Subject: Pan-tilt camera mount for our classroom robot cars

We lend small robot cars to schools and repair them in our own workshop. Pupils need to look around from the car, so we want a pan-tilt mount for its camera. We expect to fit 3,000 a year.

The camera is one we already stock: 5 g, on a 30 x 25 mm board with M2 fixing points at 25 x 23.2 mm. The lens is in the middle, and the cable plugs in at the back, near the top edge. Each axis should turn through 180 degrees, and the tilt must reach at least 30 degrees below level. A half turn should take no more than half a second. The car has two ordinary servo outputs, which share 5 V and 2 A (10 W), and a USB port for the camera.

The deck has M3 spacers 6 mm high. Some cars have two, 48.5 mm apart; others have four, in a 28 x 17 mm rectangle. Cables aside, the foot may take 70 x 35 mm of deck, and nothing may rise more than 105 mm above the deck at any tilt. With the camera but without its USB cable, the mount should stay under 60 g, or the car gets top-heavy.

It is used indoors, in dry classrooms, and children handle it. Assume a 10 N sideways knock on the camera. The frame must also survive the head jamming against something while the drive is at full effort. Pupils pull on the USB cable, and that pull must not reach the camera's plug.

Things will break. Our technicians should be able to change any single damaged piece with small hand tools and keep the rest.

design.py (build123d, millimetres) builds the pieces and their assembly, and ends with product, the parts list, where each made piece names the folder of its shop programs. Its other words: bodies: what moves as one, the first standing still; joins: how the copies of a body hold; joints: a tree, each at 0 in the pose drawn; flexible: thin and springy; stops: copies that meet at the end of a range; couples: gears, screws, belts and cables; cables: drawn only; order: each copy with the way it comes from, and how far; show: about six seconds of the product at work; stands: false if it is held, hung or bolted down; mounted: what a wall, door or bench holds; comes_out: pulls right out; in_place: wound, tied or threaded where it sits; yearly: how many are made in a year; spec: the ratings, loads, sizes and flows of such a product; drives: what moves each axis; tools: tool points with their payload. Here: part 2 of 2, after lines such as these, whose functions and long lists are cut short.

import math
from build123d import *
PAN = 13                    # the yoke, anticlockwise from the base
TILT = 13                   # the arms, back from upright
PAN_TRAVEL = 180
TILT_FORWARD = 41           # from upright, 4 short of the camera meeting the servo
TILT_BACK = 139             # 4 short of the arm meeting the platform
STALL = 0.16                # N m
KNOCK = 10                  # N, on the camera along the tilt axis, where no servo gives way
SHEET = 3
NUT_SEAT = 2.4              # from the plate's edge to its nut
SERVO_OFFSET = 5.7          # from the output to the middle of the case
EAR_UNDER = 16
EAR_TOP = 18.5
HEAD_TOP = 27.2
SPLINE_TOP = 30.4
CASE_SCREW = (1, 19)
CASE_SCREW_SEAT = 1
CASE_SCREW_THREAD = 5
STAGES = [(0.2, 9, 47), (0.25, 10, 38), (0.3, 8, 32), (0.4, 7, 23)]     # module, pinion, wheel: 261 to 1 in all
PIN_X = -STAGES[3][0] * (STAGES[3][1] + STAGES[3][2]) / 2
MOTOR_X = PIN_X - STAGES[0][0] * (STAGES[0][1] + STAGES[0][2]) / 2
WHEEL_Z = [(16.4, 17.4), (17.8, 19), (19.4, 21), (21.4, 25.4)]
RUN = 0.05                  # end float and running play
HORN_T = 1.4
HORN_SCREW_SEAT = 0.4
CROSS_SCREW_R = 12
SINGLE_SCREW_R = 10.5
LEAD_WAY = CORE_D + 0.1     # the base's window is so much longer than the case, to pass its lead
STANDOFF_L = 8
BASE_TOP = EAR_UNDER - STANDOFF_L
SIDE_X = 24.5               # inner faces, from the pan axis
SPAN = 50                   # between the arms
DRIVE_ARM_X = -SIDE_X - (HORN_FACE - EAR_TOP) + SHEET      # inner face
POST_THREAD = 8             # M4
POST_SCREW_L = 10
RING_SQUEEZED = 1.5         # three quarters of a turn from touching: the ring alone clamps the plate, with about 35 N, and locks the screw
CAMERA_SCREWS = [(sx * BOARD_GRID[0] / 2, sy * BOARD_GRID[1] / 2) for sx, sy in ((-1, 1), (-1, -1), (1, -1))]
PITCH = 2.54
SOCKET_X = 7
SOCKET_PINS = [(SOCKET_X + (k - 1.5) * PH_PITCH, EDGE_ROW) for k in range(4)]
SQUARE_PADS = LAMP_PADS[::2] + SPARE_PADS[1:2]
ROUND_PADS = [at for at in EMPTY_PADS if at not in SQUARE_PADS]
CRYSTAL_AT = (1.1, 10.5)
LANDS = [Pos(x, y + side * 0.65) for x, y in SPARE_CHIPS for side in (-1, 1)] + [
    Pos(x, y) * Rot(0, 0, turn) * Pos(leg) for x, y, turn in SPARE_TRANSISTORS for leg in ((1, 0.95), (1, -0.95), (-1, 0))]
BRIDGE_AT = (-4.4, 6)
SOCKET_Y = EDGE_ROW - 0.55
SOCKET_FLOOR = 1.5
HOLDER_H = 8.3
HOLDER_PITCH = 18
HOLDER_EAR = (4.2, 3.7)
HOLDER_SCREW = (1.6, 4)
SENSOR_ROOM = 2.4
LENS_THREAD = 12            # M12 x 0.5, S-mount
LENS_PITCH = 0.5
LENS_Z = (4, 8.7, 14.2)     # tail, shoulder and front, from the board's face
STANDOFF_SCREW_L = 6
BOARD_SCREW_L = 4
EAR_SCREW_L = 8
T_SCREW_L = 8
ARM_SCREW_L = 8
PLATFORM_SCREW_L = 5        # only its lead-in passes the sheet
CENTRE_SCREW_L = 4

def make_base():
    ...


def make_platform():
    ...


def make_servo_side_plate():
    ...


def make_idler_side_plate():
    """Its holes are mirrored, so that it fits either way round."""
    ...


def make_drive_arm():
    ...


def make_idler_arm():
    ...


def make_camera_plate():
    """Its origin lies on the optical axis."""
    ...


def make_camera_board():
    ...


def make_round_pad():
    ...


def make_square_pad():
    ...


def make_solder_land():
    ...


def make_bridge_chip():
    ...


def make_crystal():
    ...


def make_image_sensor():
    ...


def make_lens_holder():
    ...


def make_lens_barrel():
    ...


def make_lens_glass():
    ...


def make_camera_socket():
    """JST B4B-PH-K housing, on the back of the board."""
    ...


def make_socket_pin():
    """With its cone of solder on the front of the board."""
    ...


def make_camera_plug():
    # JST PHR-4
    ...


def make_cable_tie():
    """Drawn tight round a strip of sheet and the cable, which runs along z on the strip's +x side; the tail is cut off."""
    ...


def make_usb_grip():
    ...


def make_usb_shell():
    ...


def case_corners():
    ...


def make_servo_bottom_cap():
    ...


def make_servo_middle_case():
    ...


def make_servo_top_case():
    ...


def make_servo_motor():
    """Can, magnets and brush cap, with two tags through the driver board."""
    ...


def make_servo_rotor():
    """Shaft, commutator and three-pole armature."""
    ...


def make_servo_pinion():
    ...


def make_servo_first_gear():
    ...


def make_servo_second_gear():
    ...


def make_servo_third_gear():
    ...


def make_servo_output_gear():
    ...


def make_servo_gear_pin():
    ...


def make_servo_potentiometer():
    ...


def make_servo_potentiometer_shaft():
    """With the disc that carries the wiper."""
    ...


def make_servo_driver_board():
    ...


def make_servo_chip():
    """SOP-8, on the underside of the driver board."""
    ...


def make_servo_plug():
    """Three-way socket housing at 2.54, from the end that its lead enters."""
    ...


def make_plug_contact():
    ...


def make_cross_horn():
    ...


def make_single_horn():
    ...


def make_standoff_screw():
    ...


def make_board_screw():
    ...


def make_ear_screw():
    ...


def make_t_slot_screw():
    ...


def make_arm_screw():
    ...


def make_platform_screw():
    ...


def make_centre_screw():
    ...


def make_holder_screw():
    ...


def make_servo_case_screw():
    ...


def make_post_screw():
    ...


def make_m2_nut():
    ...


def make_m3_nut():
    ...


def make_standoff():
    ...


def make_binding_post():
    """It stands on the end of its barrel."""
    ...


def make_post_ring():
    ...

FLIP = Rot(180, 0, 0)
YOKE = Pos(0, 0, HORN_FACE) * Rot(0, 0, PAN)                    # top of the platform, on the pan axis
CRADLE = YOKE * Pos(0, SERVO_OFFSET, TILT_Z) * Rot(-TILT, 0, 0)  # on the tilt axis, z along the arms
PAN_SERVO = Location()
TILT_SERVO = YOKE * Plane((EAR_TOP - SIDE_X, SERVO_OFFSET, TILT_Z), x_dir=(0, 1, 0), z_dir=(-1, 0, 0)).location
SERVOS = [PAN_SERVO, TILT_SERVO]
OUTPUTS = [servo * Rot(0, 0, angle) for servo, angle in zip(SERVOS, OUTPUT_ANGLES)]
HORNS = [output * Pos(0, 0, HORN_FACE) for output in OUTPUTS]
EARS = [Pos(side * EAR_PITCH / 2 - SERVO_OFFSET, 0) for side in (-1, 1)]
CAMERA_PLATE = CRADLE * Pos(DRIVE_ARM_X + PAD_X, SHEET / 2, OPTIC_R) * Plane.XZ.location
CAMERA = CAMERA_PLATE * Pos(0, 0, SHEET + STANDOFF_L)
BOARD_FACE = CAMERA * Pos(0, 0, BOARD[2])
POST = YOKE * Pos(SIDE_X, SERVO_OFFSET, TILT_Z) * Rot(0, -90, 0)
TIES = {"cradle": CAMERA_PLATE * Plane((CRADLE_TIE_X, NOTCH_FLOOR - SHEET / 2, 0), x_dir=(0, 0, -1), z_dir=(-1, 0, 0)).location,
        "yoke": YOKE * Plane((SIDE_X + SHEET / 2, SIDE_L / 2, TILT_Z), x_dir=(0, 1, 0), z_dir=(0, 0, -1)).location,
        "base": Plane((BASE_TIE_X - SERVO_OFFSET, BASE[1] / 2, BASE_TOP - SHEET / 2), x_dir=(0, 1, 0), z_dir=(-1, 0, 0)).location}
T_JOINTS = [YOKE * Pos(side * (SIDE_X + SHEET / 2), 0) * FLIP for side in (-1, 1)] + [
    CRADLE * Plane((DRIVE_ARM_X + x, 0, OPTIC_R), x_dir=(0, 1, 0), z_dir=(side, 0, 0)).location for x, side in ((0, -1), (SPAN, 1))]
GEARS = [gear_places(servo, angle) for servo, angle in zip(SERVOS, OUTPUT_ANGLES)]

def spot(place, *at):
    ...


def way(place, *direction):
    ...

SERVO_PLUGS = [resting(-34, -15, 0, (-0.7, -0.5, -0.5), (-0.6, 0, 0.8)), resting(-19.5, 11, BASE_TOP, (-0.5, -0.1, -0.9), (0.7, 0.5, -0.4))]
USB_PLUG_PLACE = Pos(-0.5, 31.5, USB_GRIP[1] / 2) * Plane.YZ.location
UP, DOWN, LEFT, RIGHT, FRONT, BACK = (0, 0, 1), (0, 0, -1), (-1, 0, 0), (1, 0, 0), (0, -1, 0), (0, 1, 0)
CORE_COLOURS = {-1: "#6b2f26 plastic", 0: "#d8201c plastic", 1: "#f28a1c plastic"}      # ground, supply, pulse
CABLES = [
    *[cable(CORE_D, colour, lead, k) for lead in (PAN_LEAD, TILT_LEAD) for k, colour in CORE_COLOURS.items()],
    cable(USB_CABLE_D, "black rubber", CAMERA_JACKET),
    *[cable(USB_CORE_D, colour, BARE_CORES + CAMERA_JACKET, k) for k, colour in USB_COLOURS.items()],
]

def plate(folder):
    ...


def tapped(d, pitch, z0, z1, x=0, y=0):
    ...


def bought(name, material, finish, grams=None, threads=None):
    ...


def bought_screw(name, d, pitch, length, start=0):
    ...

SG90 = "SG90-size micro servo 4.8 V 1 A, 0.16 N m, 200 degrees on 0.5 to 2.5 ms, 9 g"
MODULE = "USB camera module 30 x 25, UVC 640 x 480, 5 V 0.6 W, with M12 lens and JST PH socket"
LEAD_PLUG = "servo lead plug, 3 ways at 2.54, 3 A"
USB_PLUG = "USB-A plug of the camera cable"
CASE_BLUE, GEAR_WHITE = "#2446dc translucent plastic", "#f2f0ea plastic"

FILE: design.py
SERVO_PARTS = {
    "Servo bottom cap": bought(SG90, "PC", CASE_BLUE, 0.5),
    "Servo middle case": bought(SG90, "PC", CASE_BLUE, 1.1),
    "Servo top case": bought(SG90, "PC", CASE_BLUE, 1.1, [tapped(1, 0.25, EAR_UNDER, EAR_UNDER + CASE_SCREW_THREAD, x, y) for x, y in case_corners()]),
    "Servo case screw": bought_screw(SG90, 1, 0.25, CASE_SCREW[1], CASE_SCREW[1] - CASE_SCREW_THREAD),
    "Servo motor": bought(SG90, "steel DC01", "nickel", 2.2),
    "Servo rotor": bought(SG90, "copper", "copper", 1.1),
    "Servo pinion": bought(SG90, "brass C360", "brass"),
    "Servo first gear": bought(SG90, "acetal (POM)", GEAR_WHITE),
    "Servo second gear": bought(SG90, "acetal (POM)", GEAR_WHITE),
    "Servo third gear": bought(SG90, "acetal (POM)", GEAR_WHITE),
    "Servo output gear": bought(SG90, "acetal (POM)", GEAR_WHITE, threads=[tapped(2, 0.4, SPLINE_TOP, SPLINE_TOP - CENTRE_SCREW_L - 0.5)]),
    "Servo gear pin": bought(SG90, "bearing steel 100Cr6", "steel"),
    "Servo potentiometer": bought(SG90, "PBT-GF30", "#7fce6a plastic", 0.5),
    "Servo potentiometer shaft": bought(SG90, "brass C360", "brass", 0.2),
    "Servo driver board": bought(SG90, "FR4", "#17703a plastic", 0.3),
    "Servo chip": bought(SG90, "bakelite", "black plastic", 0.08),
}
CAMERA_PARTS = {
    "Camera board": bought(MODULE, "FR4", "black plastic", 1.4),
    "Round pad": bought(MODULE, "copper", "gold"),
    "Square pad": bought(MODULE, "copper", "gold"),
    "Solder land": bought(MODULE, "copper", "tin"),
    "Crystal": bought(MODULE, "nickel silver", "nickel"),
    "Image sensor": bought(MODULE, "glass", "#2a3340 plastic"),
    "Bridge chip": bought(MODULE, "bakelite", "black plastic"),
    "Lens holder": bought(MODULE, "ABS", "black plastic", threads=[tapped(LENS_THREAD, LENS_PITCH, SENSOR_ROOM, HOLDER_H)] + [
        tapped(HOLDER_SCREW[0], 0.35, 0, HOLDER_EAR[1], side * HOLDER_PITCH / 2) for side in (-1, 1)]),
    "Lens barrel": bought(MODULE, "PC", "black plastic", 1, [{"male": True, "d": LENS_THREAD, "pitch": LENS_PITCH, "from": [0, 0, LENS_Z[1]], "to": [0, 0, LENS_Z[0]]}]),
    "Lens glass": bought(MODULE, "glass", "#4a1650 plastic", 0.3),
    "Holder screw": bought_screw(MODULE, HOLDER_SCREW[0], 0.35, HOLDER_SCREW[1]),
    "Camera socket": bought(MODULE, "PA6", "white plastic"),
    "Socket pin": bought(MODULE, "brass C260", "tin"),
}


def copies(name, *numbers):
    return [f"{name}-{n}" for n in numbers]


def servo_still(n):
    """The parts of servo n that don't turn."""
    names = ["Servo bottom cap", "Servo middle case", "Servo top case", "Servo motor", "Servo gear pin", "Servo potentiometer", "Servo driver board", "Servo chip"]
    return [f"{name}-{n}" for name in names] + copies("Servo case screw", *range(4 * n - 3, 4 * n + 1))


def camera_still():
    """The parts of the camera module that don't turn as it is focused."""
    counts = {"Round pad": len(ROUND_PADS), "Square pad": len(SQUARE_PADS), "Solder land": len(LANDS), "Holder screw": 2, "Socket pin": len(SOCKET_PINS)}
    return [f"{name}-{k + 1}" for name in CAMERA_PARTS for k in range(counts.get(name, 1)) if f"{name}-1" not in LENS]


def servo_output(n):
    return [f"Servo output gear-{n}", f"Servo potentiometer shaft-{n}"]


TRAIN = {"rotor": ["Servo pinion", "Servo rotor"], "first gear": ["Servo first gear"], "second gear": ["Servo second gear"], "third gear": ["Servo third gear"]}
AXES = [(1, "pan", "base"), (2, "tilt", "yoke")]
LENS = ["Lens barrel-1", "Lens glass-1"]
FOCUS_IN = 360 * (HOLDER_H - LENS_Z[1]) / LENS_PITCH            # the lens's shoulder meets the holder
FOCUS_OUT = 360 * (HOLDER_H - LENS_Z[0]) / LENS_PITCH + 360     # it is off its thread


def whole_servo(n):
    return servo_still(n) + servo_output(n) + [f"{name}-{n}" for names in TRAIN.values() for name in names]


def put(names, place, direction, travel):
    return {"put": names, "from": way(place, *direction), "travel": travel}


def train_couples(n, axis):
    joints = [f"{axis} {name}" for name in TRAIN] + [axis]
    gears = [f"{names[0]}-{n}" for names in TRAIN.values()] + [f"Servo output gear-{n}"]
    return [{"follows": joints[k], "drive": joints[k + 1], "ratio": -STAGES[k][2] / STAGES[k][1], "between": gears[k:k + 2]} for k in (3, 2, 1, 0)]


product = {
    "name": "Servo pan-tilt camera mount",
    "yearly": 3000,
    "pieces": {
        "Base": plate("base"),
        "Platform": plate("platform"),
        "Servo side plate": plate("servo_side_plate"),
        "Idler side plate": plate("idler_side_plate"),
        "Drive arm": plate("drive_arm"),
        "Idler arm": plate("idler_arm"),
        "Camera plate": plate("camera_plate"),
        **CAMERA_PARTS,
        "Camera plug": bought("JST PHR-4 plug of the camera cable", "PA6", "white plastic"),
        "Cable tie": {**bought("cable tie 1.8 x 71", "PA6", "black plastic"), "flexible": True},
        "USB plug": bought(USB_PLUG, "PVC", "black plastic", 1.8),
        "USB plug shell": bought(USB_PLUG, "steel DC01", "nickel", 1.2),
        **SERVO_PARTS,
        "Servo plug": bought(LEAD_PLUG, "PA6", "#2c2a30 plastic"),
        "Plug contact": bought(LEAD_PLUG, "phosphor bronze", "tin", 0.06),
        "Cross horn": bought("SG90 cross horn", "PA6", "white plastic"),
        "Single horn": bought("SG90 single horn", "PA6", "white plastic"),
        "Centre screw": bought_screw("pan head screw M2x4, small head", 2, 0.4, CENTRE_SCREW_L),
        "Platform screw": bought_screw("flanged tapping screw 2x5", 2, -0.6, PLATFORM_SCREW_L),
        "Arm screw": bought_screw("flanged tapping screw 2x8", 2, -0.6, ARM_SCREW_L),
        "Standoff": bought("knurled brass standoff M2x8, tapped through", "brass C360", "brass", threads=[tapped(2, 0.4, 0, STANDOFF_L)]),
        # Plain screws with no threadlocker, set by a torque driver: M2 to 0.03 N m and M3 to 0.05 N m, which keep the polycarbonate under 15 MPa
        "Standoff screw": bought_screw("pan head screw M2x6, JIS B 1111", 2, 0.4, STANDOFF_SCREW_L),
        "Board screw": bought_screw("pan head screw M2x4, JIS B 1111", 2, 0.4, BOARD_SCREW_L),
        "Ear screw": bought_screw("pan head screw M2x8, JIS B 1111", 2, 0.4, EAR_SCREW_L),
        "Ear nut": {"bought": "ISO4032 M2", "finish": "nickel"},
        "T-slot screw": bought_screw("wafer head screw M3x8", 3, 0.5, T_SCREW_L),
        "T-slot nut": {"bought": "ISO4032 M3", "finish": "nickel"},
        "Binding post": bought("binding post M4, barrel 5.8 x 12", "cold-heading steel C10C", "nickel", threads=[tapped(4, 0.7, 0, POST_THREAD)]),
        "Post ring": {"bought": "ORING 4x2", "finish": "black rubber"},
        "Post screw": bought_screw("binding screw M4x10", 4, 0.7, POST_SCREW_L),
    },
    "bodies": {
        "base": ["Base-1", "Cable tie-3", *servo_still(1)],
        "yoke": ["Platform-1", "Servo side plate-1", "Idler side plate-1", "Cross horn-1", "Centre screw-1", "Binding post-1", "Post ring-1", "Post screw-1", "Cable tie-2",
                 *servo_output(1), *servo_still(2), *[copy for name in ("Platform screw", "Ear screw", "Ear nut", "T-slot screw", "T-slot nut") for copy in copies(name, 1, 2)]],
        "cradle": ["Drive arm-1", "Idler arm-1", "Camera plate-1", "Single horn-1", "Centre screw-2", "Arm screw-1", *servo_output(2),
                   *copies("T-slot screw", 3, 4), *copies("T-slot nut", 3, 4), *copies("Standoff", 3, 4, 5), *copies("Standoff screw", 5, 6, 7), *copies("Board screw", 1, 2, 3),
                   *camera_still(), "Camera plug-1", "Cable tie-1"],
        "lens": LENS,
        **{f"{axis} {body}": [f"{name}-{n}" for name in names] for n, axis, _ in AXES for body, names in TRAIN.items()},
    },
    "joins": [["Camera plug-1", "Camera socket-1", "press"],
              *[[copy, "Camera board-1", "solder"] for copy in camera_still() if copy.startswith(("Crystal", "Image sensor", "Bridge chip", "Solder land", "Socket pin"))]],
    "joints": [
        {"name": "pan", "type": "hinge", "on": "base", "moves": "yoke", "at": spot(PAN_SERVO, 0, 0, HEAD_TOP), "axis": way(PAN_SERVO, *UP),
         "range": [-PAN_TRAVEL / 2 - PAN, PAN_TRAVEL / 2 - PAN]},
        {"name": "tilt", "type": "hinge", "on": "yoke", "moves": "cradle", "at": spot(TILT_SERVO, 0, 0, HEAD_TOP), "axis": way(TILT_SERVO, *UP),
         "range": [-TILT_FORWARD - TILT, TILT_BACK - TILT]},
        # Set by hand: one turn out brings the focus from far to about 30. The thread's lead angle is under one degree, so it locks itself.
        {"name": "focus", "type": "screw", "on": "cradle", "moves": "lens", "at": spot(BOARD_FACE, 0, 0, HOLDER_H), "axis": way(BOARD_FACE, *UP),
         "pitch": LENS_PITCH, "range": [FOCUS_IN, FOCUS_OUT], "comes_out": True},
        *[{"name": f"{axis} {body}", "type": "hinge", "on": on, "moves": f"{axis} {body}", "at": spot(place, 0, 0, z), "axis": way(place, *UP)}
          for n, axis, on in AXES for body, place, (z, _) in zip(TRAIN, GEARS[n - 1], WHEEL_Z[:1] + WHEEL_Z)],
    ],
    "stops": [{"joint": "focus", "at": FOCUS_IN, "between": ["Lens barrel-1", "Lens holder-1"]}],
    "couples": [couple for n, axis, _ in AXES for couple in train_couples(n, axis)],
    # Peak is the servo's stall torque and speed its speed without load, at 4.8 V. It is sold with no lasting rating: a third of stall is taken.
    "drives": [{"joint": axis, "by": [f"Servo motor-{n}", f"Servo rotor-{n}"], "rated": 0.05, "peak": STALL, "speed": 500, "brake": False} for n, axis, _ in AXES],
    "tools": [{"on": "Camera plate-1", "at": spot(BOARD_FACE), "payload_kg": 0.005}],
    # 5 V servo rail: from the host, 2 A. Each servo (1 A at stall) takes ground, supply and pulse through its own lead and plug;
    # its driver board feeds the motor by the tags and reads the potentiometer by the legs. The host stops the drives by cutting this rail.
    # 5 V USB: from the host's port, 0.5 A. The camera module (0.12 A) takes it, with the data pair, through the camera cable and its PH plug.
    "cables": CABLES,
    "order": [
        {"put": ["Base-1"]},
        put(copies("Standoff", 1, 2), PAN_SERVO, UP, 10),
        put(copies("Standoff screw", 1, 2), PAN_SERVO, DOWN, 10),       # before the servo, whose lead will pass under one of them
        # Plug and lead go through the window first; the case follows against the window's far end, and is slid over its standoffs
        {"put": whole_servo(1), "path": [[-LEAD_WAY / 2 + RUN, 0, 0], [0, 0, 25]]},
        put(copies("Standoff screw", 3, 4), PAN_SERVO, UP, 15),
        {"group": "yoke", "steps": [
            {"put": ["Platform-1"]},
            put(["Cross horn-1"], YOKE, UP, 10),
            put(copies("Platform screw", 1, 2), YOKE, UP, 10),
            {"group": "servo side", "steps": [
                {"put": ["Servo side plate-1"]},
                put(whole_servo(2), YOKE, RIGHT, 20),
                put(copies("Ear nut", 1, 2), YOKE, RIGHT, 20),
                put(copies("Ear screw", 1, 2), YOKE, LEFT, 15),
                put(["T-slot nut-1"], YOKE, LEFT, 15)]},
            put(["@servo side"], YOKE, UP, 15),
            put(["Idler side plate-1"], YOKE, UP, 15),
            put(["T-slot nut-2"], YOKE, RIGHT, 15),
            put(copies("T-slot screw", 1, 2), YOKE, DOWN, 15)]},
        put(["@yoke"], YOKE, UP, 20),       # in line with the base, to the nearest tooth, while a pulse of 1.5 ms holds the pan servo at mid-travel
        put(["Centre screw-1"], YOKE, UP, 35),
        {"group": "cradle", "steps": [
            {"put": ["Camera plate-1"]},
            {"put": ["Cable tie-1"], "in_place": "threaded"},       # round the cable, while both faces of the plate are free
            put(copies("Standoff", 3, 4, 5), CAMERA, UP, 10),
            put(copies("Standoff screw", 5, 6, 7), CAMERA, DOWN, 10),
            put(["Idler arm-1"], CRADLE, RIGHT, 10),
            {"group": "drive arm", "steps": [
                {"put": ["Drive arm-1"]},
                put(["Single horn-1"], CRADLE, LEFT, 10),
                put(["Arm screw-1"], CRADLE, LEFT, 12)]},
            put(["@drive arm"], CRADLE, LEFT, 12),
            put(copies("T-slot nut", 3, 4), CAMERA, UP, 15),
            put(["T-slot screw-3"], CRADLE, LEFT, 12),
            put(["T-slot screw-4"], CRADLE, RIGHT, 12),
            put(camera_still() + LENS, CAMERA, UP, 15),
            put(copies("Board screw", 1, 2, 3), CAMERA, UP, 20),
            put(["Camera plug-1"], CAMERA, DOWN, 10)]},
        {"put": ["@cradle"], "path": [way(YOKE, -4, 0, 0), [0, 0, 50]]},
        put(["Centre screw-2"], YOKE, LEFT, 12),
        {"put": ["Binding post-1"], "path": [way(YOKE, -13, 0, 0), way(YOKE, 0, 30, 0)]},
        put(["Post ring-1"], YOKE, RIGHT, 10),
        put(["Post screw-1"], YOKE, RIGHT, 15),
        {"put": copies("Cable tie", 2, 3), "in_place": "threaded"},
        put(["Servo plug-1", *copies("Plug contact", 1, 2, 3)], PAN_SERVO, LEFT, 20),
        put(["Servo plug-2", *copies("Plug contact", 4, 5, 6)], PAN_SERVO, BACK, 20),
        put(["USB plug-1", "USB plug shell-1"], PAN_SERVO, BACK, 20),
    ],
    "show": [
        {"move": {"pan": -60, "tilt": -30}, "seconds": 1.3},
        {"move": {"pan": 60}, "seconds": 1.8},
        {"move": {"pan": 20, "tilt": 75}, "seconds": 1.6},
        {"move": {"pan": 0, "tilt": 0}, "seconds": 1.3},
    ],
    "stands": False,
    "mounted": ["Base-1"],      # on the host's M3 screws and spacers, which keep the pan servo and its lead clear
    "spec": {
        "grams": 53,
        "volts": 5, "watts": 10,        # both servos at stall
        "loads": [*[{"joint": axis, "newton_metres": STALL} for _, axis, _ in AXES],
                  {"on": "Camera plate-1", "newtons": KNOCK, "way": way(CRADLE, *RIGHT), "at": spot(CAMERA_PLATE)}]},
}

if __name__ == "__main__":
    standoff, standoff_screw, board_screw, ear_screw = make_standoff(), make_standoff_screw(), make_board_screw(), make_ear_screw()
    t_slot_screw, platform_screw, centre_screw, holder_screw = make_t_slot_screw(), make_platform_screw(), make_centre_screw(), make_holder_screw()
    m2_nut, m3_nut, socket_pin, servo_plug, contact = make_m2_nut(), make_m3_nut(), make_socket_pin(), make_servo_plug(), make_plug_contact()
    cap, middle_case, top_case, case_screw = make_servo_bottom_cap(), make_servo_middle_case(), make_servo_top_case(), make_servo_case_screw()
    motor, rotor, pinion, gear_pin = make_servo_motor(), make_servo_rotor(), make_servo_pinion(), make_servo_gear_pin()
    first_gear, second_gear, third_gear, output_gear = make_servo_first_gear(), make_servo_second_gear(), make_servo_third_gear(), make_servo_output_gear()
    pot, pot_shaft, driver_board, chip = make_servo_potentiometer(), make_servo_potentiometer_shaft(), make_servo_driver_board(), make_servo_chip()
    round_pad, square_pad, land, tie = make_round_pad(), make_square_pad(), make_solder_land(), make_cable_tie()
    assembly = Compound(children=[
        Pos(-SERVO_OFFSET, 0, BASE_TOP - SHEET) * make_base(),  # Base-1
        YOKE * Pos(0, 0, -SHEET) * make_platform(),  # Platform-1
        YOKE * Pos(-SIDE_X - SHEET, 0) * Plane.YZ.location * make_servo_side_plate(),  # Servo side plate-1
        YOKE * Pos(SIDE_X, 0) * Plane.YZ.location * make_idler_side_plate(),  # Idler side plate-1
        CRADLE * Pos(DRIVE_ARM_X - SHEET, 0) * Plane.YZ.location * make_drive_arm(),  # Drive arm-1
        CRADLE * Pos(DRIVE_ARM_X + SPAN, 0) * Plane.YZ.location * make_idler_arm(),  # Idler arm-1
        CAMERA_PLATE * make_camera_plate(),  # Camera plate-1
        CAMERA * make_camera_board(),  # Camera board-1
        *[CAMERA * Pos(at) * round_pad for at in ROUND_PADS],  # Round pad
        *[CAMERA * Pos(at) * square_pad for at in SQUARE_PADS],  # Square pad
        *[BOARD_FACE * place * land for place in LANDS],  # Solder land
        CAMERA * Pos(BRIDGE_AT) * make_bridge_chip(),  # Bridge chip-1
        BOARD_FACE * Pos(CRYSTAL_AT) * make_crystal(),  # Crystal-1
        BOARD_FACE * make_image_sensor(),  # Image sensor-1
        BOARD_FACE * make_lens_holder(),  # Lens holder-1
        BOARD_FACE * make_lens_barrel(),  # Lens barrel-1
        BOARD_FACE * make_lens_glass(),  # Lens glass-1
        *[CAMERA * Pos(side * HOLDER_PITCH / 2, 0) * FLIP * holder_screw for side in (-1, 1)],  # Holder screw
        CAMERA * Pos(SOCKET_X, SOCKET_Y) * make_camera_socket(),  # Camera socket-1
        *[CAMERA * Pos(at) * socket_pin for at in SOCKET_PINS],  # Socket pin
        CAMERA * Pos(SOCKET_X, SOCKET_Y, -SOCKET_FLOOR) * make_camera_plug(),  # Camera plug-1
        *[place * tie for place in TIES.values()],  # Cable tie
        USB_PLUG_PLACE * make_usb_grip(),  # USB plug-1
        USB_PLUG_PLACE * make_usb_shell(),  # USB plug shell-1
        *[place * servo_plug for place in SERVO_PLUGS],  # Servo plug
        *[place * Pos(k * PITCH, 0) * contact for place in SERVO_PLUGS for k in CORE_COLOURS],  # Plug contact
        *[servo * cap for servo in SERVOS],  # Servo bottom cap
        *[servo * middle_case for servo in SERVOS],  # Servo middle case
        *[servo * top_case for servo in SERVOS],  # Servo top case
        *[servo * Pos(x, y, CASE_SCREW_SEAT) * FLIP * case_screw for servo in SERVOS for x, y in case_corners()],  # Servo case screw
        *[servo * Pos(MOTOR_X, 0) * motor for servo in SERVOS],  # Servo motor
        *[places[0] * rotor for places in GEARS],  # Servo rotor
        *[places[0] * pinion for places in GEARS],  # Servo pinion
        *[places[1] * first_gear for places in GEARS],  # Servo first gear
        *[places[2] * second_gear for places in GEARS],  # Servo second gear
        *[places[3] * third_gear for places in GEARS],  # Servo third gear
        *[output * output_gear for output in OUTPUTS],  # Servo output gear
        *[servo * Pos(PIN_X, 0) * gear_pin for servo in SERVOS],  # Servo gear pin
        *[servo * pot for servo in SERVOS],  # Servo potentiometer
        *[output * pot_shaft for output in OUTPUTS],  # Servo potentiometer shaft
        *[servo * driver_board for servo in SERVOS],  # Servo driver board
        *[servo * chip for servo in SERVOS],  # Servo chip
        HORNS[0] * make_cross_horn(),  # Cross horn-1
        HORNS[1] * make_single_horn(),  # Single horn-1
        *[place * Pos(0, 0, HORN_SCREW_SEAT) * centre_screw for place in HORNS],  # Centre screw
        *[HORNS[0] * Pos(side * CROSS_SCREW_R, 0, HORN_T) * platform_screw for side in (-1, 1)],  # Platform screw
        HORNS[1] * Pos(SINGLE_SCREW_R, 0, HORN_T) * make_arm_screw(),  # Arm screw-1
        *[ear * Pos(0, 0, BASE_TOP) * standoff for ear in EARS],  # Standoff
        *[CAMERA_PLATE * Pos(x, y, SHEET) * standoff for x, y in CAMERA_SCREWS],  # Standoff
        *[ear * Pos(0, 0, BASE_TOP - SHEET) * FLIP * standoff_screw for ear in EARS],  # Standoff screw
        *[ear * Pos(0, 0, EAR_TOP) * standoff_screw for ear in EARS],  # Standoff screw
        *[CAMERA_PLATE * Pos(at) * FLIP * standoff_screw for at in CAMERA_SCREWS],  # Standoff screw
        *[BOARD_FACE * Pos(at) * board_screw for at in CAMERA_SCREWS],  # Board screw
        *[TILT_SERVO * ear * Pos(0, 0, EAR_TOP + SHEET) * ear_screw for ear in EARS],  # Ear screw
        *[TILT_SERVO * ear * Pos(0, 0, EAR_UNDER) * Rot(0, 0, 90) * FLIP * m2_nut for ear in EARS],  # Ear nut
        *[joint * Pos(0, 0, SHEET) * t_slot_screw for joint in T_JOINTS],  # T-slot screw
        *[joint * Pos(0, 0, -NUT_SEAT) * FLIP * m3_nut for joint in T_JOINTS],  # T-slot nut
        POST * make_binding_post(),  # Binding post-1
        POST * Pos(0, 0, -SHEET - RING_SQUEEZED / 2) * make_post_ring(),  # Post ring-1
        POST * Pos(0, 0, -SHEET - RING_SQUEEZED) * FLIP * make_post_screw(),  # Post screw-1
    ])
